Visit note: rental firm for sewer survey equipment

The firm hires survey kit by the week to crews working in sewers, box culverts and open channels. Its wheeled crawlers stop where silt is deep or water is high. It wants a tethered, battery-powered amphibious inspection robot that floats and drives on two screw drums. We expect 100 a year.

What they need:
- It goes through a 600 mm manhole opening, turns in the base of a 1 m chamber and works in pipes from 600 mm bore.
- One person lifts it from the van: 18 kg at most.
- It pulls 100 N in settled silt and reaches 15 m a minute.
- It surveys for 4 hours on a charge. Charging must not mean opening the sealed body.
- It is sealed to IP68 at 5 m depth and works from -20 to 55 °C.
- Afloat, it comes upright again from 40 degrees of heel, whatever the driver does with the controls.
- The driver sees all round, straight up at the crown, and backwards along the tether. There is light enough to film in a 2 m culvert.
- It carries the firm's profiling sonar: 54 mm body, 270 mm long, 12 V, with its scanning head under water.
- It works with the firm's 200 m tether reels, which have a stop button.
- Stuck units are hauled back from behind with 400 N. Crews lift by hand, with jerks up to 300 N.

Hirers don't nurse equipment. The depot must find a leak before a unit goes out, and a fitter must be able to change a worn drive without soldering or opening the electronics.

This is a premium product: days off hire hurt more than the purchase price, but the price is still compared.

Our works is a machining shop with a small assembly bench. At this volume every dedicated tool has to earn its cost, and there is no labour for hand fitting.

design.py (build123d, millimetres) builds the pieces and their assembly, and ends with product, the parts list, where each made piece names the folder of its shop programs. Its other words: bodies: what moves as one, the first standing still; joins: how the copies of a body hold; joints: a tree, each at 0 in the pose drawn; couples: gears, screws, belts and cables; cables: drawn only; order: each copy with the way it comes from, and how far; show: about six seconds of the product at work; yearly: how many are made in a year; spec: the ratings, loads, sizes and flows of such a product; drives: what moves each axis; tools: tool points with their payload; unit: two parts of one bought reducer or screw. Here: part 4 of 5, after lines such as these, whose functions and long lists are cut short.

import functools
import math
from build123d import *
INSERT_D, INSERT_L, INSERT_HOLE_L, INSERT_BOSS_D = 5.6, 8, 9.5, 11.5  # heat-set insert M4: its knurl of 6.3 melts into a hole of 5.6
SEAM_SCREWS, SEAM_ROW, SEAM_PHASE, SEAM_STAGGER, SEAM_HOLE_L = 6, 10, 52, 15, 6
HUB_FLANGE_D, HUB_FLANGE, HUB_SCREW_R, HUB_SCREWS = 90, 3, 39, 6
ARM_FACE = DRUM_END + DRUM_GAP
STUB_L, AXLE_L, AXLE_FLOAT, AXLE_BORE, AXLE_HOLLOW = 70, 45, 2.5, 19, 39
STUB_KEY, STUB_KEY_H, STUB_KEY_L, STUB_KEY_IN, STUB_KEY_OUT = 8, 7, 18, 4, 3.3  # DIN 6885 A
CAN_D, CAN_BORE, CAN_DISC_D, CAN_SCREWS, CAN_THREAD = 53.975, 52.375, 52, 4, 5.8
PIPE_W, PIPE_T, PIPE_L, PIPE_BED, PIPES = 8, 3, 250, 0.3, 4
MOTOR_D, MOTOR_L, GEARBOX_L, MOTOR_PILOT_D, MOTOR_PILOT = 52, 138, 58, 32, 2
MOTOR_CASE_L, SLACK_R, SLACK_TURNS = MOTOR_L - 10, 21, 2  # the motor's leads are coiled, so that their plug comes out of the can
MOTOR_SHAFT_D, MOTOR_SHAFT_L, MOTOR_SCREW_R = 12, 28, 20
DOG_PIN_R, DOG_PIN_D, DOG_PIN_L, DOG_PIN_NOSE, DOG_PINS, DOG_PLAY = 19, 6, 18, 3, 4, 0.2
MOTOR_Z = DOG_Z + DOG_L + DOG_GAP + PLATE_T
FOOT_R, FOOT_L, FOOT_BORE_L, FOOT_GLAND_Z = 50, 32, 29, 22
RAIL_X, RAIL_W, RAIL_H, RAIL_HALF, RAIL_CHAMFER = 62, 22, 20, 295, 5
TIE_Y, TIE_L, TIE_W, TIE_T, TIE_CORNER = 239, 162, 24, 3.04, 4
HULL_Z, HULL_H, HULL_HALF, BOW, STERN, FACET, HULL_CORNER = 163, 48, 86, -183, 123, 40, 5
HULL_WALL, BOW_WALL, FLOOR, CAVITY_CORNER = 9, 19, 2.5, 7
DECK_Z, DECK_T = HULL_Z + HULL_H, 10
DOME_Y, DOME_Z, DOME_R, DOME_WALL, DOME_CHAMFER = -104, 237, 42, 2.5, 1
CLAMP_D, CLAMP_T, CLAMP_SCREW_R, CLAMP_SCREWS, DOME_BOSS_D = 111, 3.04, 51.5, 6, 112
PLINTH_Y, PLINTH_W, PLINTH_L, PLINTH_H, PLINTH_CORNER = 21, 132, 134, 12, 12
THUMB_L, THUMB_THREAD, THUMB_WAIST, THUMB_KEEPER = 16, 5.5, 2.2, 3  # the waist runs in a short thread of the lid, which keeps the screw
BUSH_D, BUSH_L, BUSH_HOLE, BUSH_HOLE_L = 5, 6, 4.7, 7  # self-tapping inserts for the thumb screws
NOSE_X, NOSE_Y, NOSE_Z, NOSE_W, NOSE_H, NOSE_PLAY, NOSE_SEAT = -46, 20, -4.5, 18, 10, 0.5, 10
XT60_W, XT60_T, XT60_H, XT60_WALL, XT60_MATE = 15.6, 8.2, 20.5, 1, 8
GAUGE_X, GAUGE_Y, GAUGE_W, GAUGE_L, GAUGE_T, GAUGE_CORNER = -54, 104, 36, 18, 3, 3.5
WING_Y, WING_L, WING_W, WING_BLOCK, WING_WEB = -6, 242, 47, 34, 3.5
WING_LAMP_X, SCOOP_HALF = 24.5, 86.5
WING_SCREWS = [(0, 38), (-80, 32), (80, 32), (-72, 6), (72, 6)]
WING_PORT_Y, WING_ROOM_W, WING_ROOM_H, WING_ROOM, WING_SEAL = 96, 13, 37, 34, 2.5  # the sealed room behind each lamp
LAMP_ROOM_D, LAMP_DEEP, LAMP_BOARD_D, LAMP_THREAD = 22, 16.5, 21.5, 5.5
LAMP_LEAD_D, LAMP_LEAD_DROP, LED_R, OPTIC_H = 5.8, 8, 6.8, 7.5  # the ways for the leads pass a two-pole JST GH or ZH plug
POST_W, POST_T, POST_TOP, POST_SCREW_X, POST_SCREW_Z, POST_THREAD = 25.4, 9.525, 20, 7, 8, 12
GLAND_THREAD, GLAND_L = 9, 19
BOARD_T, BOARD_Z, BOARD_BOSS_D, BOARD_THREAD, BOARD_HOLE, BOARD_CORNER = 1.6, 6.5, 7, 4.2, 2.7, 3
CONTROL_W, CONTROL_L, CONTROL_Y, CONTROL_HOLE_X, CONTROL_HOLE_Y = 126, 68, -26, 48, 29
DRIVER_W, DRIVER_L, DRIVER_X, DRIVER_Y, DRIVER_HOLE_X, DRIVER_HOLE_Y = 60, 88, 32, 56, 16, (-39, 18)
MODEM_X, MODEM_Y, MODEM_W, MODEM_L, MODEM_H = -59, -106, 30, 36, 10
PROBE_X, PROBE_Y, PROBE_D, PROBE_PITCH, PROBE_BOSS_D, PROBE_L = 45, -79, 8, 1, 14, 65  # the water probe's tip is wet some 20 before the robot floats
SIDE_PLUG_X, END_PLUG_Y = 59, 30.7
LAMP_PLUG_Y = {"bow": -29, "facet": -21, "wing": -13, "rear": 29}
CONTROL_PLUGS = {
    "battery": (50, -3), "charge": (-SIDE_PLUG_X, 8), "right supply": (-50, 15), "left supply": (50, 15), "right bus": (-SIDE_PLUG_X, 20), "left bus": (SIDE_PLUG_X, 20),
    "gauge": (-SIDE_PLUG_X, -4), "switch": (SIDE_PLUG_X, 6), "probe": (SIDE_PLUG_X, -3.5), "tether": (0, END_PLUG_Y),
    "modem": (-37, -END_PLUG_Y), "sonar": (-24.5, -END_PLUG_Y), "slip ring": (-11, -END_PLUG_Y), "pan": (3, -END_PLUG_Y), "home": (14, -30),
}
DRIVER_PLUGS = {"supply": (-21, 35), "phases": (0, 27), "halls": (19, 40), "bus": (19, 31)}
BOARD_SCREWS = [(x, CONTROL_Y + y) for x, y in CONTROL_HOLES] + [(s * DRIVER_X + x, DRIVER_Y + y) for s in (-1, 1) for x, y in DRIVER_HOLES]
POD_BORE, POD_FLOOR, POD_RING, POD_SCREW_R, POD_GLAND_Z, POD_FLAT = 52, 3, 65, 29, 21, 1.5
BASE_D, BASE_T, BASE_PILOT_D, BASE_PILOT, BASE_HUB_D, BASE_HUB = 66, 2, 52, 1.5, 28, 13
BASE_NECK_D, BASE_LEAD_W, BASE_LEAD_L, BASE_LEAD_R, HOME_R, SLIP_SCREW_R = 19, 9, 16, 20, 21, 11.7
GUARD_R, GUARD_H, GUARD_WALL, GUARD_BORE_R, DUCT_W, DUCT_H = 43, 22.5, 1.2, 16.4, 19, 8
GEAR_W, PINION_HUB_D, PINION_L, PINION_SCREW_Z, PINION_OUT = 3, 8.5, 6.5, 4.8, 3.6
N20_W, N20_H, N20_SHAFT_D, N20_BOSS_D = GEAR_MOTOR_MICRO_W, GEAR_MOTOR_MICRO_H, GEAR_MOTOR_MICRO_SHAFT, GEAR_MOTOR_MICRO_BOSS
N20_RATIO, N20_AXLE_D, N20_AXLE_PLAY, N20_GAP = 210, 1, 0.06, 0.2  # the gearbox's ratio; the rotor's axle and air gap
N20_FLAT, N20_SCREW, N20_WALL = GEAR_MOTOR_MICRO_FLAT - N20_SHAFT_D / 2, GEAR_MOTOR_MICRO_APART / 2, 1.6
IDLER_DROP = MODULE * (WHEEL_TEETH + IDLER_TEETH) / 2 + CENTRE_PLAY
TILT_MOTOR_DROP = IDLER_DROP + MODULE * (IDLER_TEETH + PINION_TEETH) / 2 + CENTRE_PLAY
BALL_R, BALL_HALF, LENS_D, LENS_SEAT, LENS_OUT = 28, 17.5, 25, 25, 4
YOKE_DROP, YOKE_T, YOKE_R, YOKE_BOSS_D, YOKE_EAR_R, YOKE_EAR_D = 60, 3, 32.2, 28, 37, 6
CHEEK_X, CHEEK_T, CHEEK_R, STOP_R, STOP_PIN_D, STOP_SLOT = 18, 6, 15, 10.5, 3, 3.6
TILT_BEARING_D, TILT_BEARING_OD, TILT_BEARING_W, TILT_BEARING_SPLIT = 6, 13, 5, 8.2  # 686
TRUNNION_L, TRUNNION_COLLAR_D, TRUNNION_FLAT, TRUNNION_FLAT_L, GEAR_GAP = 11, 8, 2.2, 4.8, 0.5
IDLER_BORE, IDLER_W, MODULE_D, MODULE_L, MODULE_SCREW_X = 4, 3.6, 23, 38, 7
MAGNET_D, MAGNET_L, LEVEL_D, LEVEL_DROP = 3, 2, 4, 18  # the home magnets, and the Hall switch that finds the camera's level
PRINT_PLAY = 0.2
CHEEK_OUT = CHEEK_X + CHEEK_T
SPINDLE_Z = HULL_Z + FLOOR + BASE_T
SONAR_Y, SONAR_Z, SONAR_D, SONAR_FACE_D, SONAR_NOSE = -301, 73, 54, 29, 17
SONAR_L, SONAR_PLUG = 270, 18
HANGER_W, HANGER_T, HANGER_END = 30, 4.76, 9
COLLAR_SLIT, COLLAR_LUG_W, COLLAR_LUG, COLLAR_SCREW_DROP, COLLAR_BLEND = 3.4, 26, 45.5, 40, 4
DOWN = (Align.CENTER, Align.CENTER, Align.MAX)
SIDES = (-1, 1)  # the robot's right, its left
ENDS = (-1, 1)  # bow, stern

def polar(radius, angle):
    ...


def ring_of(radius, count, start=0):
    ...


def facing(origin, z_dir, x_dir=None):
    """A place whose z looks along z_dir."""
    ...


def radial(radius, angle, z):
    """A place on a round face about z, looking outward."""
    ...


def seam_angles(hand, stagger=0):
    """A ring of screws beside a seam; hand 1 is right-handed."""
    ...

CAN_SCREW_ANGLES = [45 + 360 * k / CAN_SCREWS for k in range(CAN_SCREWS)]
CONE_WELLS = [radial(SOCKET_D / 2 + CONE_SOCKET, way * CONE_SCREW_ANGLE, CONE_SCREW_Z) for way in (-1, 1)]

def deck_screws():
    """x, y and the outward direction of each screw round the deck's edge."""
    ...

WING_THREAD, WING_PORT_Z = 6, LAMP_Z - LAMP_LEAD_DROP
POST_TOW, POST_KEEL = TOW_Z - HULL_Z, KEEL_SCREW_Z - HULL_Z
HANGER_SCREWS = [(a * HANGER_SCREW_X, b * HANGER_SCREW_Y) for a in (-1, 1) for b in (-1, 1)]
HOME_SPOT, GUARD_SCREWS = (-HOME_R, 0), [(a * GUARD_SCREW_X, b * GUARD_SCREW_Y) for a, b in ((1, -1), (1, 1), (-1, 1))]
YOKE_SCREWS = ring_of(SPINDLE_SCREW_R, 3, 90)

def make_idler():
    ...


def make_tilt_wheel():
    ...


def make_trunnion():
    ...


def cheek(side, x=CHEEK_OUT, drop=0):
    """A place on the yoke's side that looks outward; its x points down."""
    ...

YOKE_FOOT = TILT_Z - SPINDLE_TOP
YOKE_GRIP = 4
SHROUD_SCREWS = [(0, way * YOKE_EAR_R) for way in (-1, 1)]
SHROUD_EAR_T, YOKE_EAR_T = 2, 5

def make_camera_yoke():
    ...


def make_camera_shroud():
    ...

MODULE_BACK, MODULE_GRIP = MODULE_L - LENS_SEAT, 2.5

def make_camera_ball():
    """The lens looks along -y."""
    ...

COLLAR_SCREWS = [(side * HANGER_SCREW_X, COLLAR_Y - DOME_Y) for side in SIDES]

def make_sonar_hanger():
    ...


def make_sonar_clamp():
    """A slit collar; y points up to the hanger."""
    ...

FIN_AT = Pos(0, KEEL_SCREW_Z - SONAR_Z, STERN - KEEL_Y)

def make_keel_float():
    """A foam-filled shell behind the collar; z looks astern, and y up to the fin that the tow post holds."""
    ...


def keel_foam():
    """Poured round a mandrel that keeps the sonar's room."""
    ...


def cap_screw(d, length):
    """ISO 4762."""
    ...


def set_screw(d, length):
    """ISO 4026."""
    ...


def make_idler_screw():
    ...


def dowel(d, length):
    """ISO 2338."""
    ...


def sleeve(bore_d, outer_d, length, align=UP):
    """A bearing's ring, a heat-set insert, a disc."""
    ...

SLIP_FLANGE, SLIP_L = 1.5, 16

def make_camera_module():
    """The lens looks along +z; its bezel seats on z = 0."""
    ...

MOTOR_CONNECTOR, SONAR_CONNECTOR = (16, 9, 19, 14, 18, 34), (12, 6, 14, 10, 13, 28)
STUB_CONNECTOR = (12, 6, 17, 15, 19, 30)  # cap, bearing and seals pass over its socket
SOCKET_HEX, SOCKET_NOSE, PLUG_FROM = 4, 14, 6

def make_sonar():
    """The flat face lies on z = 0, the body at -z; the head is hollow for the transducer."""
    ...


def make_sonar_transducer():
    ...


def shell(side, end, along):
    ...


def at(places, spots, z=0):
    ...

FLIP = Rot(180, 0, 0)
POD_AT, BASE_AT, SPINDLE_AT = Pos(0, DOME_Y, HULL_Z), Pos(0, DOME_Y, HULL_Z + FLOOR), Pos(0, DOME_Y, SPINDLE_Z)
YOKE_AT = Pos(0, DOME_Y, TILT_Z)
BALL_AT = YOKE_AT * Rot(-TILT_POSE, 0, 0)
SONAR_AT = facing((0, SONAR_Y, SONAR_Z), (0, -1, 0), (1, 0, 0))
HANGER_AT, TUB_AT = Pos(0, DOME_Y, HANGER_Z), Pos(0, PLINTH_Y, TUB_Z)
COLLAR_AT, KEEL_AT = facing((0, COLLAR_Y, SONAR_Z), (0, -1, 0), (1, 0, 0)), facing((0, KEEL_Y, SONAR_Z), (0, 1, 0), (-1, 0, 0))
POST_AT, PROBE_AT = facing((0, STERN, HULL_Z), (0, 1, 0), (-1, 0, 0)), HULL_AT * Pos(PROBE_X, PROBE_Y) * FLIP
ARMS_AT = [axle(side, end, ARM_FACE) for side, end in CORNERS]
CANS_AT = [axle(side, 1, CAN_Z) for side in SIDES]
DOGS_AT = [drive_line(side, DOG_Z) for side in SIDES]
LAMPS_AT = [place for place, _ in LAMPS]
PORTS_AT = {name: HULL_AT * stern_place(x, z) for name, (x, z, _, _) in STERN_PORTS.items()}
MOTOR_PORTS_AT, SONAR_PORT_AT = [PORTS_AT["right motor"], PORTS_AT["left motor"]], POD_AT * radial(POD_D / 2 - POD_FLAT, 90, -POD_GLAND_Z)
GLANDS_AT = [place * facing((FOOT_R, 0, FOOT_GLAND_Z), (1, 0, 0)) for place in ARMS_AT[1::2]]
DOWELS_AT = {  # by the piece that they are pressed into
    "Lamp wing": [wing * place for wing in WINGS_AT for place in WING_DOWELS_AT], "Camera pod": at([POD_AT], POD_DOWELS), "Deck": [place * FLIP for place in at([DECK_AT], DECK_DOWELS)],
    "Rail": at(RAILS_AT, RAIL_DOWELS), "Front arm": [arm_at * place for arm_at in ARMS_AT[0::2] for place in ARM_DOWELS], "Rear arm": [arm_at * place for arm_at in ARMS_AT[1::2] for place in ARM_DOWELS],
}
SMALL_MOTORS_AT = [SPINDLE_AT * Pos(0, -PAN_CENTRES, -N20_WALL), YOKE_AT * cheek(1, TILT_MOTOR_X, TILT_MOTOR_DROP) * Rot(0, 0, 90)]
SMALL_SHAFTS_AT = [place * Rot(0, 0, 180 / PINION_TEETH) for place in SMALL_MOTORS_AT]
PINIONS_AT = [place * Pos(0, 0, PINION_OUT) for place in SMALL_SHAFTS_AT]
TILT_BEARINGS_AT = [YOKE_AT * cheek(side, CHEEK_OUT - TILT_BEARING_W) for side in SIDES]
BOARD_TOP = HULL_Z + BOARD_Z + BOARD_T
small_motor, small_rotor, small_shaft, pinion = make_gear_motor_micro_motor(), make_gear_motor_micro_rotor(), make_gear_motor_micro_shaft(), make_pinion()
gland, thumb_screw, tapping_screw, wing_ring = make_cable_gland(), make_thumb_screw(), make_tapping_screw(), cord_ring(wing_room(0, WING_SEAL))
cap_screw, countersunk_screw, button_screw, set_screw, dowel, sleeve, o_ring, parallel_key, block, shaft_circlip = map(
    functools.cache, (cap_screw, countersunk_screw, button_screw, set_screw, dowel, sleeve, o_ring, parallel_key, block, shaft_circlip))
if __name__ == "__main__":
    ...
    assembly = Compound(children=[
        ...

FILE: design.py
        YOKE_AT * cheek(-1, CHEEK_X, LEVEL_DROP) * sleeve(0, LEVEL_D, CHEEK_T),  # Tilt home sensor-1
        YOKE_AT * Pos(0, -HOME_R, -YOKE_DROP) * sleeve(0, MAGNET_D, MAGNET_L),  # Home magnet-1
        BALL_AT * cheek(-1, BALL_HALF - MAGNET_L, LEVEL_DROP) * sleeve(0, MAGNET_D, MAGNET_L),  # Home magnet-2
        *[place * small_motor for place in SMALL_MOTORS_AT],  # Camera gearmotor
        *[place * small_rotor for place in SMALL_MOTORS_AT],  # Camera gearmotor rotor
        *[place * small_shaft for place in SMALL_SHAFTS_AT],  # Camera gearmotor shaft
        *[place * cap_screw(1.6, 3) for place in at(SMALL_MOTORS_AT, [(-N20_SCREW, 0), (N20_SCREW, 0)], N20_WALL)],  # Gearmotor screw
        *[place * pinion for place in PINIONS_AT],  # Pinion
        *[place * radial(N20_FLAT + 3, 90, PINION_SCREW_Z) * set_screw(2, 3) for place in PINIONS_AT],  # Pinion set screw
        YOKE_AT * make_camera_yoke(),  # Camera yoke-1
        *[place * cap_screw(2.5, 8) for place in at([YOKE_AT], YOKE_SCREWS, YOKE_GRIP - YOKE_FOOT)],  # Yoke screw
        *[place * sleeve(TILT_BEARING_D, TILT_BEARING_SPLIT, TILT_BEARING_W) for place in TILT_BEARINGS_AT],  # Tilt bearing inner ring
        *[place * sleeve(TILT_BEARING_SPLIT + 0.6, TILT_BEARING_OD, TILT_BEARING_W) for place in TILT_BEARINGS_AT],  # Tilt bearing outer ring
        YOKE_AT * cheek(1, drop=IDLER_DROP) * sleeve(3, 4, 4, DOWN),  # Idler insert-1
        YOKE_AT * cheek(1, drop=IDLER_DROP) * make_idler_screw(),  # Idler screw-1
        YOKE_AT * cheek(1, CHEEK_OUT + PRINT_PLAY, IDLER_DROP) * make_idler(),  # Idler-1
        BALL_AT * make_camera_ball(),  # Camera ball-1
        BALL_AT * cheek(1) * make_tilt_wheel(),  # Tilt wheel-1
        BALL_AT * cheek(-1) * make_trunnion(),  # Trunnion-1
        BALL_AT * cheek(-1, CHEEK_OUT - TRUNNION_L) * Pos(STOP_R, 0) * dowel(STOP_PIN_D, 10),  # Tilt stop pin-1
        BALL_AT * facing((0, -LENS_SEAT, 0), (0, -1, 0), (1, 0, 0)) * make_camera_module(),  # Camera module-1
        *[BALL_AT * facing((way * MODULE_SCREW_X, MODULE_BACK + MODULE_GRIP, 0), (0, 1, 0)) * cap_screw(2.5, 6) for way in (-1, 1)],  # Module screw
        YOKE_AT * make_camera_shroud(),  # Camera shroud-1
        *[place * tapping_screw for place in at([YOKE_AT], SHROUD_SCREWS, YOKE_T + SHROUD_EAR_T - YOKE_DROP)],  # Shroud screw
        HANGER_AT * make_sonar_hanger(),  # Sonar hanger-1
        *[place * FLIP * cap_screw(4, 12) for place in at([HANGER_AT], HANGER_SCREWS)],  # Hanger screw
        COLLAR_AT * make_sonar_clamp(),  # Sonar clamp-1
        *[place * cap_screw(4, 16) for place in at([HANGER_AT], COLLAR_SCREWS, HANGER_T)],  # Clamp screw
        COLLAR_AT * facing((COLLAR_LUG_W / 2, -COLLAR_SCREW_DROP, 0), (1, 0, 0)) * cap_screw(4, 25),  # Pinch screw-1
        SONAR_AT * make_sonar(),  # Sonar-1
        SONAR_AT * make_sonar_transducer(),  # Sonar transducer-1
        KEEL_AT * make_keel_float(),  # Keel float-1
        KEEL_AT * keel_foam(),  # Keel foam-1
        KEEL_AT * FIN_AT * sleeve(4, INSERT_D, INSERT_L, DOWN),  # Keel insert-1
        POST_AT * Pos(0, POST_KEEL, POST_T) * cap_screw(4, 16),  # Keel screw-1
    ])


# ================================================================ product
def some(name, first, last=None):
    return [f"{name}-{k}" for k in range(first, (last or first) + 1)]


def share(name, each, k):
    """The k-th run of `each` copies, counted from 0."""
    return some(name, each * k + 1, each * (k + 1))


def way_of(place, local=(0, 0, 1)):
    return [round(v, 5) for v in (place * Pos(local)).position - place.position]


def spot(place, x=0, y=0, z=0):
    return [round(v, 2) for v in (place * Pos(x, y, z)).position]


def made(name, material, finish, **more):
    return {name: {"folder": name.lower().replace(" ", "_"), "material": material, "finish": finish, **more}}


def bought(names, what, finish="stainless steel", **more):
    return {name: {"bought": what, "finish": finish, **more} for name in names.split(", ")}


def thread(d, pitch, start, stop, male=False):
    return {"male": male, "d": d, "pitch": pitch, "from": list(start), "to": list(stop)}


def entry(d, pitch, length):
    return [thread(d, pitch, (0, 0, 0), (0, 0, -length), male=True)]


def seal(name, what):
    return bought(name, what, "black rubber", material="rubber NBR")


def connector(name, socket, plug, sizes, socket_grams, plug_grams, material):
    d, length, _, nose_d = sizes[:4]
    nose = (nose_d, 1, (0, 0, SOCKET_NOSE), (0, 0, PLUG_FROM))
    return {**bought(f"{name} socket", socket, material=material, grams=socket_grams, threads=[*entry(d, 1.5, length), thread(*nose, male=True)]),
            **bought(f"{name} plug", plug, "black plastic", material="PA6", grams=plug_grams, threads=[thread(*nose)])}


def underwater(kind):
    return f"underwater bulkhead connector {kind}, keyed, with O-ring and leads, IP68", f"underwater cable plug for connector {kind}, with O-ring, IP68"


ALUMINIUM, STAINLESS, ACETAL, GLASS_PP = "aluminium 6061-T6", "stainless steel 316", "acetal (POM)", "PP-GF30"
BLUE, BLACK, DRUM_BLACK = "#0a96dc anodised aluminium", "#1b1b1e anodised aluminium", "#26252a plastic"
GEARMOTOR = "brushless planetary gear motor 52 mm, 20:1, 24 V 180 W, 200 rpm, 7.2 N m, Hall encoder, thermistor"
# 0.04 N m lasting and 0.17 at stall; through the 3:1 gears, which lose about a seventh, 0.1 and 0.4 at pan and tilt
SMALL_GEARMOTOR = f"micro metal gear motor N20, spur gearbox {N20_RATIO}:1, 6 V, 60 rpm, 0.04 N m, encoder"
POURED_FOAM = "two-part polyurethane resin for closed-cell buoyancy foam"
GAP_FILLER = "two-part silicone resin, thermal gap filler 3.5 W/mK, cures soft and peels off"
DRUM_BEARING = "ball bearing 6905-2RS, 25 x 42 x 9, stainless"
SLIP_RING = "capsule slip ring 12.5 mm, 12 ways, 2 A"
SONAR = "profiling sonar 2 MHz, 12 V 12 W, sealed, oil-filled head with stepper motor and encoder"

PIECES = {
    **made("Hull", ALUMINIUM, BLUE), **made("Deck", ALUMINIUM, BLUE), **made("Handle", ALUMINIUM, BLUE), **made("Lamp wing", ALUMINIUM, BLUE),
    **made("Rail", ALUMINIUM, BLUE), **made("Front arm", ALUMINIUM, BLUE), **made("Rear arm", ALUMINIUM, BLUE), **made("Camera pod", ALUMINIUM, BLUE),
    **made("Sonar hanger", ALUMINIUM, BLACK), **made("Tie bar", ALUMINIUM, "aluminium"), **made("Dome clamp", ALUMINIUM, BLACK), **made("Lamp bezel", ALUMINIUM, BLACK),
    **made("Battery lid", ALUMINIUM, BLACK), **made("Battery tub", "PA12", "black plastic"), **made("Sonar clamp", ACETAL, "black plastic"),
    **made("Right drum end", GLASS_PP, DRUM_BLACK), **made("Left drum end", GLASS_PP, DRUM_BLACK), **made("Right drum middle", GLASS_PP, DRUM_BLACK),
    **made("Left drum middle", GLASS_PP, DRUM_BLACK), **made("Nose cone", "HDPE", DRUM_BLACK), **made("Tail cone", "HDPE", DRUM_BLACK),
    **made("Bulkhead", ACETAL, "black plastic"), **made("Seam ring", ACETAL, "black plastic"), **made("End hub", ALUMINIUM, BLACK),
    **made("Rear stub", ALUMINIUM, BLACK), **made("Front axle", ALUMINIUM, BLACK), **made("Can cap", ALUMINIUM, "aluminium"), **made("Motor can", ALUMINIUM, BLACK),
    **made("Motor plate", ALUMINIUM, "aluminium"), **made("Drive dog", "aluminium 7075-T6", "aluminium"), **made("Seal sleeve", "stainless steel 420", "stainless steel"),
    **made("Tow post", ALUMINIUM, BLUE), **made("Keel float", "PA12", DRUM_BLACK),
    **made("Pan base", ALUMINIUM, BLACK), **made("Pan spindle", "brass C360", "brass"), **made("Pinion", "stainless steel 303", "stainless steel"),
    **made("Idler", "brass C360", "brass"), **made("Tilt wheel", "brass C360", "brass"), **made("Trunnion", "brass C360", "brass"),
    **made("Camera yoke", "PA12", "black plastic"), **made("Camera shroud", "PA12", "black plastic"), **made("Camera ball", "PA12", "black plastic"),
    **made("Controller board", "FR4", "green"), **made("Drive board", "FR4", "green"), **made("Lamp board", "FR4", "white"), **made("Pan guard", "PA12", "black plastic"),
    **bought("Deck screw, Dome screw, Wing screw, Tub screw", "ISO4762 M3x8"), **bought("Pod screw", "ISO4762 M3x10"),
    **bought("Stub screw", "ISO4762 M4x20 with thread lock"), **bought("Post screw", "ISO4762 M5x20 with thread lock"),
    **bought("Bezel screw, Module screw", "ISO4762 M2.5x6"), **bought("Board screw", "ISO4762 M2.5x5"), **bought("Yoke screw", "ISO4762 M2.5x8"), **bought("Slip ring screw, Guard screw", "ISO4762 M2x5"),
    **bought("Gearmotor screw", "ISO4762 M1.6x3"), **bought("Tie screw", "ISO4762 M4x10 with thread lock"), **bought("Arm screw, Cone screw, Hanger screw", "ISO4762 M4x12 with thread lock"),
    **bought("Handle screw, Clamp screw, Keel screw", "ISO4762 M4x16 with thread lock"), **bought("Pinch screw", "ISO4762 M4x25"), **bought("Rail screw", "ISO4762 M5x16 with thread lock"), **bought("Can screw", "ISO7380 M3x6 with thread lock"),
    **bought("Seam screw, Test port screw, Hub port screw", "ISO10642 M3x10"), **bought("Hub screw", "ISO10642 M4x10 with thread lock"), **bought("Motor screw", "ISO10642 M5x16 with thread lock"),
    **bought("Dog set screw", "ISO4026 M4x5 with thread lock"), **bought("Pinion set screw", "ISO4026 M2x3 with thread lock"), **bought("Shroud screw", "TAPPING 2.2x6.5"),
    **bought("Dowel", "ISO2338 3x8"), **bought("Tilt stop pin", "ISO2338 3x10"), **bought("Home magnet", "MAGNET 3x2"),
    **bought("Dog pin", "locating pin 6 m6 x 18 with tapered nose, stainless", material="stainless steel 303", grams=3.7), **bought("Idler insert", "INSERT M3x4", "brass"),
    **bought("Hub insert, Keel insert", "knurled heat-set insert M4 x 8 for a 5.6 hole, brass", "brass", material="brass", grams=0.9, threads=[thread(4, 0.7, (0, 0, 0), (0, 0, -INSERT_L))]),
    **bought("Deck insert", "self-tapping threaded insert M3 x 6, 5 outside, stainless", material="stainless steel 303", grams=0.5,
             threads=[thread(3, 0.5, (0, 0, 0), (0, 0, -BUSH_L)), *entry(BUSH_D, -0.5, BUSH_L)]),
    **bought("Thumb screw", "captive knurled thumb screw M3 x 16, waisted, stainless", material="stainless steel 303", grams=3.7,
             threads=[thread(3, 0.5, (0, 0, THUMB_THREAD - THUMB_L), (0, 0, -THUMB_L), male=True)]),
    **bought("Idler screw", "shoulder screw 4 x 4, M3, stainless, with thread lock", material="stainless steel 303", grams=1.3, threads=entry(3, 0.5, 4)),
    **bought("Stub key", "parallel key DIN6885 A 8 x 7 x 18, steel C45", "bright steel", material="steel C45", grams=7.2),
    **bought("Motor key", "parallel key DIN6885 A 4 x 4 x 16, steel C45", "bright steel", material="steel C45", grams=1.9),
    **bought("Stub circlip", "shaft circlip DIN 471 25 x 1.2, groove 23.9 x 1.3", "blackened spring steel", material="spring steel", flexible=True, grams=1.9),
    **bought("Pan circlip", "shaft circlip DIN 471 12 x 1, groove 11.5 x 1.1", "blackened spring steel", material="spring steel", flexible=True, grams=0.5),
    **bought("Hub circlip", "bore circlip DIN 472 42 x 1.75, groove 44.5 x 1.85", "blackened spring steel", material="spring steel", flexible=True, grams=5.4),
    **bought("Drum bearing inner ring", DRUM_BEARING, material="stainless steel 420", grams=14), **bought("Drum bearing outer ring", DRUM_BEARING, material="stainless steel 420", grams=28),
    **bought("Pan bearing inner ring, Pan bearing outer ring", "BEARING 6801"), **bought("Tilt bearing inner ring, Tilt bearing outer ring", "BEARING 686"),
    **bought("Lip seal", "rotary shaft seal 30 x 40 x 7, type A for 3 bar, fkm, stainless spring", "black rubber", material="rubber FKM", grams=8),
    **seal("Deck O-ring", "O-ring 270 x 1.5, NBR"), **seal("Lid O-ring", "O-ring 140 x 1.5, NBR"), **seal("Dome O-ring", "ORING 88x1.5"), **seal("Pod O-ring", "ORING 65x1.5"),
    **seal("Wing O-ring", "O-ring 31 x 1.5, NBR"), **seal("Lamp O-ring", "ORING 24x2"), **seal("Stub O-ring", "ORING 14x2"), **seal("Hub O-ring", "ORING 60x2.5"),
    **seal("Seam O-ring", "ORING 115x2.5"),
    **bought("Lead bush", "slit silicone sleeve 3 x 5.8 x 9", "grey rubber", material="silicone", grams=0.1),
    **bought("Base bush", "silicone sleeve 11 x 13 x 4", "grey rubber", material="silicone", grams=0.1),
    **bought("Foam plug", "closed-cell buoyancy foam rod 114 x 125", "white foam", material="foam", grams=36),
    **bought("Nose float", POURED_FOAM, "white foam", material="polyurethane foam resin", grams=7), **bought("Tail float", POURED_FOAM, "white foam", material="polyurethane foam resin", grams=2.5),
    **bought("Keel foam", POURED_FOAM, "white foam", material="polyurethane foam resin", grams=74),
    **bought("Heat pipe", "flat sintered heat pipe 8 x 3 x 250, 45 W", "copper", material="copper", grams=19),
    **bought("Motor gap filler", GAP_FILLER, "grey rubber", material="silicone", grams=11), **bought("Cap gap filler", GAP_FILLER, "grey rubber", material="silicone", grams=1.4),
    **bought("Battery pad", "self-adhesive foam pad 60 x 90 x 2", "black foam", material="foam", grams=1),
    **bought("Thermal pad", "thermal pad 38 x 42 x 2, 5 W/mK, soft (35 Shore 00)", "grey rubber", material="silicone", grams=8),
    **bought("Dome", "optical dome 84 mm with flange, hard-coated polycarbonate", "clear", material="PC", grams=57),
    **bought("Lamp window", "toughened glass window 30 x 3", "clear", material="glass", grams=5.3),
    **bought("Lamp optic", "seven-fold collimator lens 21.5 mm", "clear", material="acrylic", grams=1),
    **bought("Cable gland", "cable gland M12 x 1.5 with O-ring, cable 6.5 to 8 mm, IP68, stainless", material=STAINLESS, grams=15, threads=entry(12, 1.5, 6)),
    **connector("Motor", *underwater("M16, 3 x 20 A and 6 signal pins"), MOTOR_CONNECTOR, 26, 20, STAINLESS), **connector("Sonar", *underwater("M12, 4 pins"), SONAR_CONNECTOR, 11, 9, STAINLESS),
    **connector("Stub", "panel connector M15, 3 x 16 A and 6 signal pins, keyed, releasable crimp contacts, mounting thread M12, with O-ring, IP67, 125 C",
                "cable plug for connector M15, 3 x 16 A and 6 signal pins, 125 C", STUB_CONNECTOR, 9, 14, ALUMINIUM),
    **bought("Tether socket", "underwater bulkhead connector M16, 6 pins, keyed, with O-ring, IP68", material=STAINLESS, grams=36, threads=entry(16, 1.5, 9)),
    **bought("Rear camera", "sealed rear-view camera M16, 2 MP, 12 V 1 W, with O-ring, IP68", BLACK, material=ALUMINIUM, grams=14, threads=entry(16, 1.5, 9)),
    **bought("Power switch", "piezo push switch M16, latching, 30 V 0.2 A, with O-ring, IP68", material=STAINLESS, grams=16, threads=entry(16, 1.5, 9)),
    **bought("Fill valve", "gas fill valve M10 x 1 with cap and O-ring, stainless", material=STAINLESS, grams=12, threads=entry(10, 1, 8)),
    **bought("Relief valve", "pressure relief valve M10 x 1, opens at 0.7 bar, with O-ring, IP68", BLACK, material=ALUMINIUM, grams=6, threads=entry(10, 1, 8)),
    **bought("Water probe", "capacitive water level sensor M8 x 1, blind to films and foam, 3.3 V, output high when dry, with O-ring, IP68", "black plastic", material=ACETAL, grams=8,
             threads=entry(PROBE_D, PROBE_PITCH, BOARD_Z)),
    **bought("Tow eye", "eye bolt M6, 75 kg, stainless A2, with thread lock", material="stainless steel 304", grams=45, threads=entry(6, 1, 13)),
    **bought("Battery pack", "lithium-ion battery pack 7S2P of 21700 cells, 25.2 V 11.6 Ah, 25 A, with protection board, fuse, thermistor, XT60 plug and pull strap", "blue plastic", material="PVC", grams=1090),
    **bought("Battery socket", "XT60 connector, 30 A, with right-angle leads", "yellow plastic", material="PA6", grams=5),
    **bought("Battery gauge", "potted battery gauge display 36 x 18, 30 V", "#2b2d30 plastic", material="PC", grams=4),
    **bought("Modem", "two-wire long-line Ethernet modem with 4-port switch and serial port, 12 V 3 W", "black plastic", material=ALUMINIUM, grams=22),
    **bought("Desiccant", "self-adhesive silica gel pack 5 g", "white plastic", material="PET", grams=6),
    **bought("Drum gearmotor", GEARMOTOR, "black paint", material="steel", grams=1080, threads=[thread(5, 0.8, (x, y, 0), (x, y, 10)) for x, y in ring_of(MOTOR_SCREW_R, 4)]),
    **bought("Drum gearmotor shaft", GEARMOTOR, "steel", material="steel", grams=38),
    **bought("Camera gearmotor", SMALL_GEARMOTOR, "zinc steel", material="steel", grams=8, threads=[thread(1.6, 0.35, (x, 0, 0), (x, 0, -1.5)) for x in (-N20_SCREW, N20_SCREW)]),
    **bought("Camera gearmotor rotor", SMALL_GEARMOTOR, "steel", material="steel", grams=2.5), **bought("Camera gearmotor shaft", SMALL_GEARMOTOR, "steel", material="steel", grams=1.5),
    **bought("Slip ring", SLIP_RING, "black plastic", material="PC", grams=6), **bought("Slip ring rotor", SLIP_RING, "black plastic", material="PC", grams=1),
    **bought("Pan home sensor", "Hall proximity sensor M5, 3.3 V", material="stainless steel 303", grams=2, threads=entry(5, 0.8, 10)),
    **bought("Tilt home sensor", "potted Hall switch 4 x 6, 3.3 V", "black plastic", material="PC", grams=0.3),
    **bought("Camera module", "zoom camera module 2 MP, 12 V 2 W", "black plastic", material="PC", grams=40,
             threads=[thread(2.5, 0.45, (x, 0, -MODULE_L), (x, 0, 5 - MODULE_L)) for x in (-MODULE_SCREW_X, MODULE_SCREW_X)]),
    **bought("Sonar", SONAR, "#222225 plastic", material=ACETAL, grams=760), **bought("Sonar transducer", SONAR, "brass", material="brass", grams=40),
}

HANDS = ("Right", "Left")


def drum_copies(k):
    """All that turns with the right (0) or the left (1) drum."""
    each = {"Bulkhead": 1, "Seam ring": 1, "Seam O-ring": 4, "Seam screw": 4 * SEAM_SCREWS, "Foam plug": 1, "End hub": 2, "Hub O-ring": 2,
            "Hub insert": 2 * HUB_SCREWS, "Hub screw": 2 * HUB_SCREWS, "Hub port screw": 2, "Lip seal": 4, "Drum bearing outer ring": 2, "Hub circlip": 2,
            "Drum gearmotor shaft": 1, "Motor key": 1, "Drive dog": 1, "Dog pin": DOG_PINS, "Dog set screw": 1}
    return [f"{HANDS[k]} drum middle-1", *some(f"{HANDS[k]} drum end", 1, 2), *[copy for name, count in each.items() for copy in share(name, count, k)]]


def pairs(name, count, other, how):
    return [[f"{name}-{k + 1}", other(k) if callable(other) else other, how] for k in range(count)]


def lamp_host(k):
    return "Hull-1" if k < 4 else f"Lamp wing-{k // 2 - 1}"


def put(copies, way, travel):
    return {"put": copies if isinstance(copies, list) else [copies], "from": way_of(way) if isinstance(way, Location) else list(way), "travel": travel}


def poured(copy):
    return {"put": [copy], "in_place": "poured"}


def round_about(copies, places, travel=15):
    return [put(copy, place, travel) for copy, place in zip(copies, places)]


def group(name, first, *steps):
    return {"group": name, "steps": [{"put": first if isinstance(first, list) else [first]}, *steps]}


ABOVE, BELOW, AHEAD, ASTERN, TO_LEFT, TO_RIGHT = (0, 0, 1), (0, 0, -1), (0, -1, 0), (0, 1, 0), (1, 0, 0), (-1, 0, 0)


DOWEL_HOSTS = [(f"{name}-{k // 2 + 1}", place) for name, places in DOWELS_AT.items() for k, place in enumerate(places)]


def doweled(host, *steps):
    """A piece with its two dowels, as a group."""
    k = [name for name, _ in DOWEL_HOSTS].index(host)
    return group(host, host, put(some("Dowel", k + 1, k + 2), DOWEL_HOSTS[k][1], 8), *steps)


def lamp_steps(k):
    place = LAMPS_AT[k]
    return [*[put(f"{name}-{k + 1}", place, 25) for name in ("Lamp board", "Lamp optic", "Lamp O-ring", "Lamp window", "Lamp bezel")], put(share("Bezel screw", 3, k), place, 12)]

def drum_steps(k):
    """Arm, stub and cable are one harness. The motor plugs onto it, so hub, seals and motor come off without a wire being cut."""
    side, n, hand = SIDES[k], k + 1, HANDS[k]
    steps = []
    for j, end, joiner in zip((2 * k, 2 * k + 1), ENDS, ("Bulkhead", "Seam ring")):
        out, back, m = (0, end, 0), (0, -end, 0), j + 1
        steps += [
            group(f"hub {m}", f"End hub-{m}", put([f"Drum bearing outer ring-{m}", f"Drum bearing inner ring-{m}"], back, 22), put(f"Hub circlip-{m}", back, 10),
                  put(f"Lip seal-{2 * m - 1}", out, 20), put(f"Lip seal-{2 * m}", out, 14), put(f"Hub O-ring-{m}", back, 35), put(f"Hub port screw-{m}", out, 15)),
            group(f"joiner {m}", f"{joiner}-{n}", put(f"Seam O-ring-{2 * m - 1}", back, 10), put(f"Seam O-ring-{2 * m}", out, 10)),
            group(f"drum end {m}", f"{hand} drum end-{j - 2 * k + 1}", put(share("Hub insert", HUB_SCREWS, j), out, 15), *[put(f"Foam plug-{n}", back, 140)] * (end < 0)),
        ]
    can_screws = [CANS_AT[k] * radial(0, angle, 0) for angle in CAN_SCREW_ANGLES]
    steps += [
        group(f"dog {n}", f"Drive dog-{n}", put(share("Dog pin", DOG_PINS, k), AHEAD, 12)),
        group(f"motor {n}", [f"Drum gearmotor-{n}", f"Drum gearmotor shaft-{n}"], put(f"Motor plate-{n}", AHEAD, 35), put(share("Motor screw", 4, k), AHEAD, 20),
              put(f"Motor key-{n}", DOGS_AT[k] * radial(0, 0, 0), 8), put(f"@dog {n}", AHEAD, 22), put(f"Dog set screw-{n}", DOGS_AT[k] * radial(0, 135, 0), 20),
              put(f"Motor can-{n}", ASTERN, 155), *round_about(share("Can screw", CAN_SCREWS, 2 * k), can_screws), poured(f"Motor gap filler-{n}"),
              *round_about(share("Heat pipe", PIPES, k), [CANS_AT[k] * radial(0, 360 * j / PIPES, 0) for j in range(PIPES)])),
        group(f"axle {n}", f"Front axle-{n}", put(f"Seal sleeve-{2 * n - 1}", ASTERN, 40)),
        doweled(f"Front arm-{n}"), doweled(f"Rear arm-{n}"),
        group(f"drive {n}", f"Rear stub-{n}", put(f"Seal sleeve-{2 * n}", AHEAD, 62), put(f"Stub O-ring-{n}", ASTERN, 12), put(f"@Rear arm-{n}", ASTERN, 85),
              put(share("Stub screw", 4, 2 * k + 1), ASTERN, 40), put(f"Cable gland-{n}", GLANDS_AT[k], 8), put(f"Stub socket-{n}", AHEAD, 10), put(f"@hub {2 * n}", AHEAD, 85),
              {"put": [f"Stub key-{n}"], "path": [way_of(CANS_AT[k], (STUB_KEY_IN + 0.5, 0, 0)), [0, -45, 0]]}, put(f"Can cap-{n}", AHEAD, 45), put(f"Stub circlip-{n}", AHEAD, 22),
              put(f"Stub plug-{n}", AHEAD, 12), put(f"@motor {n}", AHEAD, 65), *round_about(share("Can screw", CAN_SCREWS, 2 * k + 1), can_screws), poured(f"Cap gap filler-{n}")),
    ]
    drum = []
    for j, end in zip((2 * k, 2 * k + 1), ENDS):
        rows = [[shell(side, end, 0) * radial(0, angle, 0) for angle in seam_angles(-side, stagger)] for stagger in (0, SEAM_STAGGER)]
        drum += [put(f"@joiner {j + 1}", (0, end, 0), 40), *round_about(share("Seam screw", SEAM_SCREWS, 2 * j), rows[0]),
                 put(f"@drum end {j + 1}", (0, end, 0), 30), *round_about(share("Seam screw", SEAM_SCREWS, 2 * j + 1), rows[1])]
    drum += [put(f"@drive {n}", ASTERN, 390), put(share("Hub screw", HUB_SCREWS, 2 * k + 1), ASTERN, 15), put(f"@hub {2 * n - 1}", AHEAD, 45), put(f"@axle {n}", AHEAD, 45),
             put(share("Hub screw", HUB_SCREWS, 2 * k), AHEAD, 15), put(f"@Front arm-{n}", AHEAD, 85), put(share("Stub screw", 4, 2 * k), AHEAD, 40)]
    for j, end, cone_name in zip((2 * k, 2 * k + 1), ENDS, ("Nose", "Tail")):
        steps.append(group(f"cone {j + 1}", f"{cone_name} cone-{n}", poured(f"{cone_name} float-{n}")))
        drum += [put(f"@cone {j + 1}", (0, end, 0), 45), *round_about(share("Cone screw", 2, j), [ARMS_AT[j] * well for well in CONE_WELLS], 40)]
    toward_rail = ARMS_AT[2 * k] * radial(0, 0, 0)
    return [*steps, group(f"{hand.lower()} screw", f"{hand} drum middle-1", *drum), put(f"@{hand.lower()} screw", toward_rail * FLIP, 120), put(share("Arm screw", 8, k), toward_rail, 20),
            put(f"Motor plug-{n}", ASTERN, 12)]


def bearing(name, k):
    return [f"{name} bearing outer ring-{k}", f"{name} bearing inner ring-{k}"]


def gear_steps(k, way):
    """A camera gearmotor, from behind its wall, with its screws and pinion."""
    return [put([f"Camera gearmotor{part}-{k + 1}" for part in ("", " rotor", " shaft")], [-v for v in way], 60), put(share("Gearmotor screw", 2, k), way, 8), put(f"Pinion-{k + 1}", way, 10),
            put(f"Pinion set screw-{k + 1}", PINIONS_AT[k] * radial(0, 90, 0), 6)]


# Every lead inside the hull is plugged in before the deck goes on; sonar and drums plug in from outside.
ORDER = [
    {"put": ["Hull-1"]},
    *[step for k in range(4) for step in lamp_steps(k)],
    put("Tether socket-1", ASTERN, 14), put("Rear camera-1", ASTERN, 14), put("Power switch-1", ASTERN, 14), put(some("Motor socket", 1, 2), ASTERN, 14),
    put(["Fill valve-1", "Relief valve-1"], ASTERN, 14), put("Water probe-1", BELOW, 12),
    *[step for k, side in enumerate(SIDES) for step in (
        doweled(f"Lamp wing-{k + 1}", *lamp_steps(4 + 2 * k), *lamp_steps(5 + 2 * k), put(share("Wing O-ring", 2, k), (-side, 0, 0), 5)),
        put(f"@Lamp wing-{k + 1}", (side, 0, 0), 20), put(share("Wing screw", len(WING_SCREWS), k), (side, 0, 0), 55), put(share("Lead bush", 2, k), (-side, 0, 0), 12))],
    group("ball", "Camera ball-1", put("Home magnet-2", TO_RIGHT, 5), put("Camera module-1", BALL_AT * Rot(90, 0, 0), 45), put(some("Module screw", 1, 2), BALL_AT * Rot(-90, 0, 0), 22)),
    group("camera", "Pan base-1", put("Base bush-1", ABOVE, 6), put(bearing("Pan", 1), ABOVE, 14), put(bearing("Pan", 2), ABOVE, 10), *gear_steps(0, ABOVE), put("Pan spindle-1", ABOVE, 25),
          put("Pan circlip-1", BELOW, 10), put(["Slip ring-1", "Slip ring rotor-1"], BELOW, 12), put(some("Slip ring screw", 1, 3), BELOW, 22), put("Pan home sensor-1", ABOVE, 20),
          put("Pan guard-1", ABOVE, 15), put(some("Guard screw", 1, len(GUARD_SCREWS)), ABOVE, 25),
          group("yoke", "Camera yoke-1", put("Home magnet-1", BELOW, 10), put("Tilt home sensor-1", TO_RIGHT, 8), put("Idler insert-1", TO_LEFT, 8),
                put(bearing("Tilt", 1), TO_RIGHT, 8), put(bearing("Tilt", 2), TO_LEFT, 8)),
          put("@yoke", ABOVE, 12), put(some("Yoke screw", 1, 3), ABOVE, 16), *gear_steps(1, TO_LEFT), put("@ball", ABOVE, 50), put("Trunnion-1", TO_RIGHT, 15),
          put("Tilt wheel-1", TO_LEFT, 15), put("Tilt stop pin-1", TO_RIGHT, 15), put("Idler-1", TO_LEFT, 10), put("Idler screw-1", TO_LEFT, 12)),
    put("@camera", ABOVE, 85),
    doweled("Camera pod-1", put("Pod O-ring-1", ABOVE, 5), put("Sonar socket-1", ASTERN, 10)),
    put("@Camera pod-1", BELOW, 35), put(some("Pod screw", 1, 4), ABOVE, 110), put("Camera shroud-1", ABOVE, 95), put(some("Shroud screw", 1, 2), ABOVE, 40),
    put(some("Thermal pad", 1, 2), ABOVE, 50), put(["Controller board-1", *some("Drive board", 1, 2)], ABOVE, 50), put(some("Board screw", 1, len(BOARD_SCREWS)), ABOVE, 50),
    put(["Modem-1", "Desiccant-1"], ABOVE, 50), put("Deck O-ring-1", ABOVE, 70),
    group("tub", "Battery tub-1", put("Battery socket-1", BELOW, 45)),
    doweled("Deck-1", put(some("Deck insert", 1, 6), ABOVE, 10), put("Dome O-ring-1", BELOW, 8), put("Dome-1", BELOW, 72), put("Dome clamp-1", BELOW, 8),
            put(some("Dome screw", 1, CLAMP_SCREWS), BELOW, 12), put("Battery gauge-1", ABOVE, 20), put("Lead bush-5", BELOW, 12), put("Test port screw-1", ABOVE, 25),
            put("@tub", BELOW, 26), put(some("Tub screw", 1, 4), BELOW, 50)),
    put("@Deck-1", ABOVE, 70), put(some("Deck screw", 1, len(deck_screws())), ABOVE, 20), put("Handle-1", ABOVE, 15), put("Handle screw-1", TO_RIGHT, 22), put("Handle screw-2", TO_LEFT, 22),
    doweled("Rail-1"), doweled("Rail-2"), put("@Rail-1", BELOW, 20), put("@Rail-2", BELOW, 20), put(some("Rail screw", 1, 6), BELOW, 32),
    put(some("Tie bar", 1, 2), ABOVE, 10), put(some("Tie screw", 1, 8), ABOVE, 15),
    group("cradle", "Sonar hanger-1", put("Sonar clamp-1", BELOW, 10), put(some("Clamp screw", 1, 2), ABOVE, 16), put("Pinch screw-1", TO_LEFT, 50)),
    put("@cradle", BELOW, 20), put(some("Hanger screw", 1, 4), BELOW, 20), put(["Sonar-1", "Sonar transducer-1"], AHEAD, 170),
    group("keel", "Keel float-1", put("Keel insert-1", ASTERN, 12), poured("Keel foam-1")), put("@keel", ASTERN, 130),
    {"put": ["Sonar plug-1"], "path": [[0, 14, 0], [0, 0, -18], [130, 0, 0]]},
    group("post", "Tow post-1", put("Tow eye-1", ASTERN, 18)), {"put": ["@post"], "path": [[0, 45, 0], [0, 0, -150]]}, put(some("Post screw", 1, 2), ASTERN, 25), put("Keel screw-1", ASTERN, 20),
    *drum_steps(0), *drum_steps(1),
    put("Lid O-ring-1", ABOVE, 8), put("Battery pack-1", ABOVE, 55),
    group("lid", "Battery lid-1", put("Battery pad-1", BELOW, 12)), put("@lid", ABOVE, 15), put(some("Thumb screw", 1, 6), ABOVE, 20),
]


def hinge(name, on, place, axis, **more):
    return {"name": name, "type": "hinge", "on": on, "moves": name, "at": spot(place), "axis": list(axis), **more}


def cable(d, corners, finish="black rubber", body="frame", bend=4):
    """A cable along straight runs between corners, which it rounds at `bend` diameters."""
    points = [Vector(*corner) for corner in corners]
    ways = [(b - a).normalized() for a, b in zip(points, points[1:])]
    through = [(points[0], ways[0])]
    for corner, before, after in zip(points[1:], ways, ways[1:]):
        back = bend * d * math.tan(math.radians(before.get_angle(after)) / 2)
        through += [(corner - before * back, before), (corner + after * back, after)]
    through.append((points[-1], ways[-1]))
    return {"d": d, "finish": finish, "through": [[body, [round(v, 2) for v in at], [round(v, 3) for v in way]] for at, way in through]}


def coil(d, finish, place, angle, start, stop, steps=16):
    """A slack lead that winds about a place's z from start to stop, and swells from near the axis to SLACK_R and back."""
    def along(t):
        return (place * Pos(*polar(2 + (SLACK_R - 2) * math.sin(math.pi * t) ** 2, angle + 360 * SLACK_TURNS * t), start + (stop - start) * t)).position

    through = [(along(k / steps), (along(k / steps + 0.001) - along(k / steps - 0.001)).normalized()) for k in range(steps + 1)]
    return {"d": d, "finish": finish, "through": [["frame", [round(v, 2) for v in at], [round(v, 3) for v in way]] for at, way in through]}


def cores(d, pitch, corners, crossed=False, over=1):
    """A red core with a black one over it (-1: under it), which end `pitch` apart along y; crossed, they start the other way round."""
    found = []
    for pole, finish in ((1, "red plastic"), (-1, "black plastic")):
        upright = [k for k, j in ((0, 1), (len(corners) - 1, -2)) if math.dist(corners[k][:2], corners[j][:2]) < 0.1]
        shifts = [(0, pole * pitch / 2 * (-1 if crossed and k < 2 else 1), 0 if k in upright else -0.55 * d * pole * over) for k in range(len(corners))]
        found.append(cable(d, [Vector(*corner) + shift for corner, shift in zip(corners, shifts)], finish, bend=3.5))
    return found


SIGNAL, BUNDLE, SONAR_CABLE, CORE, FINE = 1.4, 2, 4.5, 1, 0.7  # flat leads by their thickness
MAIN, POWER, PHASE, HALLS, MOTOR_CABLE = 3.5, 3, 2.2, 2.6, 7.5  # cores of 4, 2.5 and 1.5 mm2; the six cores of a motor's sensors; these and its three phases in one jacket
XT60_PITCH, XT30_PITCH, MR30_PITCH, XH_PITCH, PH_PITCH, ZH_PITCH = 7.2, 5, 3.5, 2.5, 2, 1.5
LOW_PLUG, FLAT_PLUG, PHASE_PLUG, SWITCH_PLUG, CHARGE_PLUG, POWER_PLUG, MAIN_PLUG = (BOARD_TOP + height for height in (4.3, 2.2, 2.7, 6, 7, 10.7, 16))
LAMP_LEAD_Z, FLOOR_Z, MR30_L = HULL_Z + WING_PORT_Z, HULL_Z + FLOOR, 13.2
DUCT_Z, DUCT_LOW, LANE = SPINDLE_Z + 4.5, SPINDLE_Z + 2, 2.3
PHASE_COLOURS = ("yellow plastic", "green plastic", "blue plastic")


def on_controller(plug):
    x, y = CONTROL_PLUGS[plug] if isinstance(plug, str) else plug
    return x, CONTROL_Y + y


def on_driver(plug, side):
    return side * DRIVER_X + DRIVER_PLUGS[plug][0], DRIVER_Y + DRIVER_PLUGS[plug][1]


def down_into(socket, level, top=LOW_PLUG):
    """The last two corners of a lead that comes down from a level into an upright socket."""
    return [(*socket, level), (*socket, top)]


def out_of_pod(dy, level=DUCT_Z):
    """Up through the pan base, beside the other leads, into the guard's duct."""
    return [(BASE_LEAD_R - 0.5, DOME_Y + dy, z) for z in (HULL_Z - 17, level)]


def round_guard(dy, level, plug):
    """Out of the duct, round the outside of the fence, and down into a socket at the controller's front edge."""
    lane, socket = GUARD_R + 9 - dy, on_controller(plug)
    return [*out_of_pod(dy), (lane, DOME_Y + dy, DUCT_Z), (lane, socket[1], level), *down_into(socket, level)]


def side_cables(k):
    side, hand, arm_at, gland_at = SIDES[k], HANDS[k].lower(), ARMS_AT[2 * k + 1], GLANDS_AT[k]
    lamp = {name: on_controller((side * SIDE_PLUG_X, y)) for name, y in LAMP_PLUG_Y.items()}
    lane, wing_x, port = side * SIDE_PLUG_X, side * (HULL_HALF + WING_LAMP_X), MOTOR_PORTS_AT[k]
    x, y = on_driver("phases", side)
    port_x, port_y, port_z = spot(port, z=-MOTOR_CONNECTOR[1])

    def motor_core(d, finish, angle):
        """From the arm's gland through the stub to its socket, and from the plug in a loose coil to the motor."""
        a, b = polar(2, angle)
        plug_end = -STUB_L - PLUG_FROM - STUB_CONNECTOR[-1]
        return [cable(d, [spot(arm_at, FOOT_R - 6, a, FOOT_GLAND_Z - b), spot(arm_at, b, a, FOOT_GLAND_Z - b), spot(arm_at, b, a, STUB_CONNECTOR[1] - STUB_L)], finish, bend=3.2),
                coil(d, finish, arm_at, 90 - angle, plug_end, MOTOR_Z + MOTOR_L - ARM_FACE)]

    def phase(j, finish):
        """From the socket to the drive board, one over the other."""
        pin, level, turn = x + side * j * MR30_PITCH, port_z - j * (PHASE + 0.3), port_y - 3.3 * PHASE
        return cable(PHASE, [(port_x, port_y, level), (port_x, turn, level), (pin, turn, PHASE_PLUG), (pin, y + MR30_L / 2, PHASE_PLUG)], finish, bend=3.2)

    def behind(place, depth=LAMP_DEEP):
        return spot(place, 0, -LAMP_LEAD_DROP, -depth)

    def wing_lead(end):
        y = WING_Y + end * WING_PORT_Y
        return [(wing_x, WING_Y + end * (WING_L / 2 - LAMP_DEEP), LAMP_LEAD_Z), (wing_x, y, LAMP_LEAD_Z), (side * 69, y, LAMP_LEAD_Z)]

    return [
        cable(MOTOR_CABLE, [spot(port, z=PLUG_FROM + MOTOR_CONNECTOR[-1]), spot(port, z=55), (side * 57, TIE_Y - 5, 175), (side * 53, RAIL_HALF + 5, 163),
                            spot(gland_at, z=GLAND_L + 17), spot(gland_at, z=-6)], bend=3.2),
        *[lead for j, finish in enumerate(PHASE_COLOURS) for lead in motor_core(PHASE, finish, 45 + 90 * j)], *motor_core(HALLS, "grey plastic", -45),
        *[phase(j, finish) for j, finish in zip((-1, 0, 1), PHASE_COLOURS)],
        cable(SIGNAL, [spot(port, 0, -5, -MOTOR_CONNECTOR[1]), spot(port, 0, -5, -20), *down_into(on_driver("halls", side), port_z + 5)], "grey plastic"),
        *cores(POWER, XT30_PITCH, [*down_into(on_driver("supply", side), 196, POWER_PLUG)[::-1], *[(50, 99, 196)] * (side > 0), *down_into(on_controller(f"{hand} supply"), 196, POWER_PLUG)], True),
        cable(SIGNAL, [*down_into(on_controller(f"{hand} bus"), 190)[::-1], (side * 64, on_driver("bus", side)[1] - 8, 190), *down_into(on_driver("bus", side), 190)], "green plastic"),
        cable(SIGNAL, [behind(LAMPS_AT[k]), behind(LAMPS_AT[k], 30), (lane, DOME_Y - 24, 185), *down_into(lamp["bow"], 185)], "white plastic"),
        cable(SIGNAL, [behind(LAMPS_AT[2 + k]), behind(LAMPS_AT[2 + k], 27), (side * 62, DOME_Y - 28, 188), *down_into(lamp["facet"], 188)], "white plastic"),
        cable(SIGNAL, [*wing_lead(-1), (side * 66, DOME_Y + 18, 191), *down_into(lamp["wing"], 191)], "white plastic"),
        cable(SIGNAL, [*wing_lead(1), (side * 69, 77, 186), (side * 69, 20, 186), *down_into(lamp["rear"], 186)], "white plastic"),
    ]


def camera_lead():
    """From the slip ring up behind the tilt motor, with a slack bight under the ball."""
    fixed = cable(1, [spot(BASE_AT, 1, 0, 8 - BASE_HUB), spot(YOKE_AT, 1, 0, -52), spot(YOKE_AT, 1, 12, -52)], "orange plastic", "pan")
    moving = cable(1, [spot(BALL_AT, 0, 21, -20), spot(BALL_AT, 0, 21, 0), spot(BALL_AT, 0, MODULE_BACK, 0)], body="tilt")
    bight = [["pan", spot(YOKE_AT, 1, 29, -40), list(ABOVE)]]
    return {**fixed, "through": fixed["through"] + bight + moving["through"]}


PACK_LEAD, SLIP_END = (PLINTH_Y + NOSE_Y, 203), FLOOR_Z - BASE_HUB - SLIP_L
TETHER_AT = PORTS_AT["tether"]

# Supply rails, all from the 25.2 V 25 A pack, which plugs into the tub's XT60 socket; its lead ends in an XT60 plug on the controller:
#   drive rails 25.2 V, 2 x 10 A: a 15 A fuse and a high-side switch each, XT30 leads to the drive boards
#   system rail 25.2 V 3 A: 5 A fuse and a high-side switch, which the stern's power switch closes; gauge and converters
#   15 V 1.4 A: step-down converter; the lamps, which so stay as bright at 21 V of the pack as at 29.4
#   12 V 2 A: step-down converter; sonar, modem and both cameras.  6 V 1 A: step-down converter; pan and tilt.  3.3 V: from 6 V; logic, encoders, sensors
#   charge 29.4 V 3 A: from the charger, in place of the tether, over two pins of its socket, a fuse and a diode; the hull stays shut
# Drum motors: each on the three-phase bridge of its drive board, which also reads its Hall sensors and thermistor; a cable from the stern's socket through arm gland and stub
#   to a socket on the stub's inner end, where the motor's own leads plug in.
#   A phase carries 9 A at the rated torque and 15 A at the peak. Each board holds what it draws to 10 A, so the peak is there up to half speed; it folds back from 120 C in the winding.
#   The drive boards take their speeds and torque limits over CAN, and brake by shorting the phases.
# Water probe: an input of the controller, by its own lead. Unless it reports dry, the controller holds the heeling torque, that of both drums together behind their seals,
#   to 0.8 N m. Opposite torques cancel, so the drums keep their full pull ahead and astern in water and wet silt. Beyond 8 degrees of heel,
#   which the controller's tilt sensor reads, no torque is given that would heel the robot further.
# Pan motor and encoder: bridge A of the controller, through the pan base and the guard's duct. Home sensor: an input of the controller, by the same way.
# Tilt motor, encoder and home sensor: bridge B and three inputs, over the slip ring, which also carries the camera's 12 V, and its Ethernet to the modem.
# Sonar with its scan motor: 12 V and RS-485, through the pod's socket. Rear camera: a port of the modem. Lamps: four dimmers on the 15 V rail; a lead to each lamp.
# Plugs on the controller: like ones have the same pin-out. JST GH with 2 poles for the lamps, 3 for the CAN leads, 4 tether, 5 sonar, 6 pan, 7 modem, 8 slip ring;
#   ZH with 2 for the gauge, 3 for probe and home sensor; PH for the power switch; XH for the charge lead.
# Stop: the button at the reel opens a loop in the tether, which draws 7.9 mA through 1k behind the button. Two comparators, each with its own transistor in the gate circuit
#   of both drive rails, let go under 6.4 mA (button, broken core) and over 9.1 mA (cores that touch, a wet plug). The link's watchdog lies in series with them; the button's
#   second contact stops the link's keep-alive. The processor measures the loop and both rails, and after any trip keeps the watchdog off until it is reset from the reel.
CABLES = [
    *cores(MAIN, XT60_PITCH, [(NOSE_X - XT60_T / 2, *PACK_LEAD), (-63, *PACK_LEAD), (-63, -54, PACK_LEAD[1]), (CONTROL_PLUGS["battery"][0], -54, PACK_LEAD[1]),
                              *down_into(on_controller("battery"), PACK_LEAD[1], MAIN_PLUG)], over=-1),
    *side_cables(0), *side_cables(1),
    cable(BUNDLE, [spot(TETHER_AT, 0, 2, -9), spot(TETHER_AT, 0, 2, -27), (0, STERN - 27, FLAT_PLUG), (0, CONTROL_Y + CONTROL_L / 2, FLAT_PLUG)], "blue plastic"),
    *cores(SIGNAL, XH_PITCH, [spot(TETHER_AT, 0, -3, -8), spot(TETHER_AT, 0, -3, -19), (-30, 95, 208), (-70, 95, 208), (-70, 10, 208), (-70, on_controller("charge")[1], 192),
                              *down_into(on_controller("charge"), 192, CHARGE_PLUG)]),
    *cores(CORE, PH_PITCH, [spot(PORTS_AT["switch"], z=-8.4), spot(PORTS_AT["switch"], z=-17), (42, 106, 208), (72, 106, 208), (72, 0, 208), *down_into(on_controller("switch"), 208, SWITCH_PLUG)]),
    *cores(CORE, ZH_PITCH, [(GAUGE_X, GAUGE_Y, DECK_Z + DECK_T - GAUGE_T), (GAUGE_X, GAUGE_Y, 204), (-67, 90, 204), (-67, -10, 196), *down_into(on_controller("gauge"), 196)]),
    cable(SIGNAL, [spot(PORTS_AT["camera"], z=-9), spot(PORTS_AT["camera"], z=-16), (-42, 108, 200), (-72, 108, 200), (-72, -70, 200),
                   *down_into((MODEM_X + 5, MODEM_Y + 10), 200, FLOOR_Z + MODEM_H)], "blue plastic"),
    cable(SIGNAL, [*down_into((MODEM_X + 9, MODEM_Y + 14), 184, FLOOR_Z + MODEM_H)[::-1], *down_into(on_controller("modem"), 184)], "blue plastic"),
    cable(SIGNAL, [spot(PROBE_AT, z=-BOARD_Z), (PROBE_X, PROBE_Y, 194), *down_into(on_controller("probe"), 194)], "grey plastic"),
    cable(SONAR_CABLE, [spot(SONAR_AT, z=-SONAR_L - SONAR_PLUG), (0, 7, SONAR_Z), (0, 7, HULL_Z - POD_GLAND_Z), spot(SONAR_PORT_AT, z=PLUG_FROM + SONAR_CONNECTOR[-1])]),
    cable(SIGNAL, [spot(SONAR_PORT_AT, z=-6), spot(SONAR_PORT_AT, z=-15), *round_guard(LANE, 188.5, "sonar")], "grey plastic"),
    cable(BUNDLE, [(0, DOME_Y, SLIP_END), (0, DOME_Y, SLIP_END - 9), (BASE_LEAD_R - 0.5, DOME_Y, SLIP_END - 9), *round_guard(0, 186.5, "slip ring")[1:]], "orange plastic"),
    cable(SIGNAL, [(0, DOME_Y - LANE, SLIP_END), (0, DOME_Y - LANE, SLIP_END - 7), (BASE_LEAD_R - 0.5, DOME_Y - LANE, SLIP_END - 7), out_of_pod(-LANE, DUCT_LOW)[1],
                   *[(x, DOME_Y + y, DUCT_LOW) for x, y in ((50, -LANE), (50, -30), (24, -53), (-24, -53), (MODEM_X + 7, -32), (MODEM_X + 7, MODEM_Y - MODEM_L / 2 - DOME_Y))]], "blue plastic"),
    cable(SIGNAL, [spot(SMALL_MOTORS_AT[0], N20_W / 2, 0, -26.5), spot(SMALL_MOTORS_AT[0], 12, 1, -26.5), *round_guard(-2 * LANE, 184, "pan")], "grey plastic"),
    cable(SIGNAL, [spot(SPINDLE_AT, *HOME_SPOT, -10), spot(SPINDLE_AT, *HOME_SPOT, -21.5), spot(SPINDLE_AT, 0, 15, -21.5), *round_guard(2 * LANE, 182, "home")], "grey plastic"),
    *[cable(CORE, [spot(BASE_AT, -1, y, 8 - BASE_HUB), spot(YOKE_AT, -1, y, -57), spot(YOKE_AT, -5.6, y, -50), spot(YOKE_AT, -5.6, y, -TILT_MOTOR_DROP - N20_H / 2)], finish, "pan")
      for y, finish in ((0.6, "red plastic"), (-0.6, "black plastic"))],
    cable(SIGNAL, [spot(BASE_AT, 0, 1.7, 8 - BASE_HUB), spot(YOKE_AT, 0, 1.7, -59), spot(YOKE_AT, -6.1, 3, -51), spot(YOKE_AT, -6.1, 3, -TILT_MOTOR_DROP - N20_H / 2)], "grey plastic", "pan"),
    *[cable(FINE, [spot(BASE_AT, 0, y - 1.7, 8 - BASE_HUB), spot(YOKE_AT, 0, y - 1.7, -54), spot(YOKE_AT, -14, y - 3, -54), spot(YOKE_AT, -14, y - 3, -TILT_MOTOR_DROP),
                   spot(YOKE_AT, -29, y, -TILT_MOTOR_DROP), spot(YOKE_AT, -29, y, -LEVEL_DROP), spot(YOKE_AT, -CHEEK_OUT, y, -LEVEL_DROP)], finish, "pan")
      for y, finish in ((-0.8, "red plastic"), (0, "white plastic"), (0.8, "black plastic"))],
    camera_lead(),
]

product = {
    "name": "Screw-propelled amphibious pipe inspection robot",
    "yearly": 100,
    "pieces": PIECES,
    "bodies": {
        "frame": ["Hull-1"],
        "right drum": drum_copies(0),
        "left drum": drum_copies(1),
        "pan": ["Pan spindle-1", "Pan circlip-1", *some("Pan bearing inner ring", 1, 2), "Slip ring rotor-1", "Camera yoke-1", *some("Yoke screw", 1, 3), "Home magnet-1",
                *some("Tilt bearing outer ring", 1, 2), "Camera gearmotor-2", *some("Gearmotor screw", 3, 4), "Idler insert-1", "Idler screw-1", "Camera shroud-1",
                *some("Shroud screw", 1, 2), "Tilt home sensor-1"],
        "pan pinion": ["Camera gearmotor shaft-1", "Pinion-1", "Pinion set screw-1"],
        "pan rotor": ["Camera gearmotor rotor-1"],
        "tilt": ["Camera ball-1", "Camera module-1", *some("Module screw", 1, 2), "Tilt wheel-1", "Trunnion-1", "Tilt stop pin-1", "Home magnet-2", *some("Tilt bearing inner ring", 1, 2)],
        "tilt idler": ["Idler-1"],
        "tilt pinion": ["Camera gearmotor shaft-2", "Pinion-2", "Pinion set screw-2"],
        "tilt rotor": ["Camera gearmotor rotor-2"],
        "sonar scan": ["Sonar transducer-1"],
    },
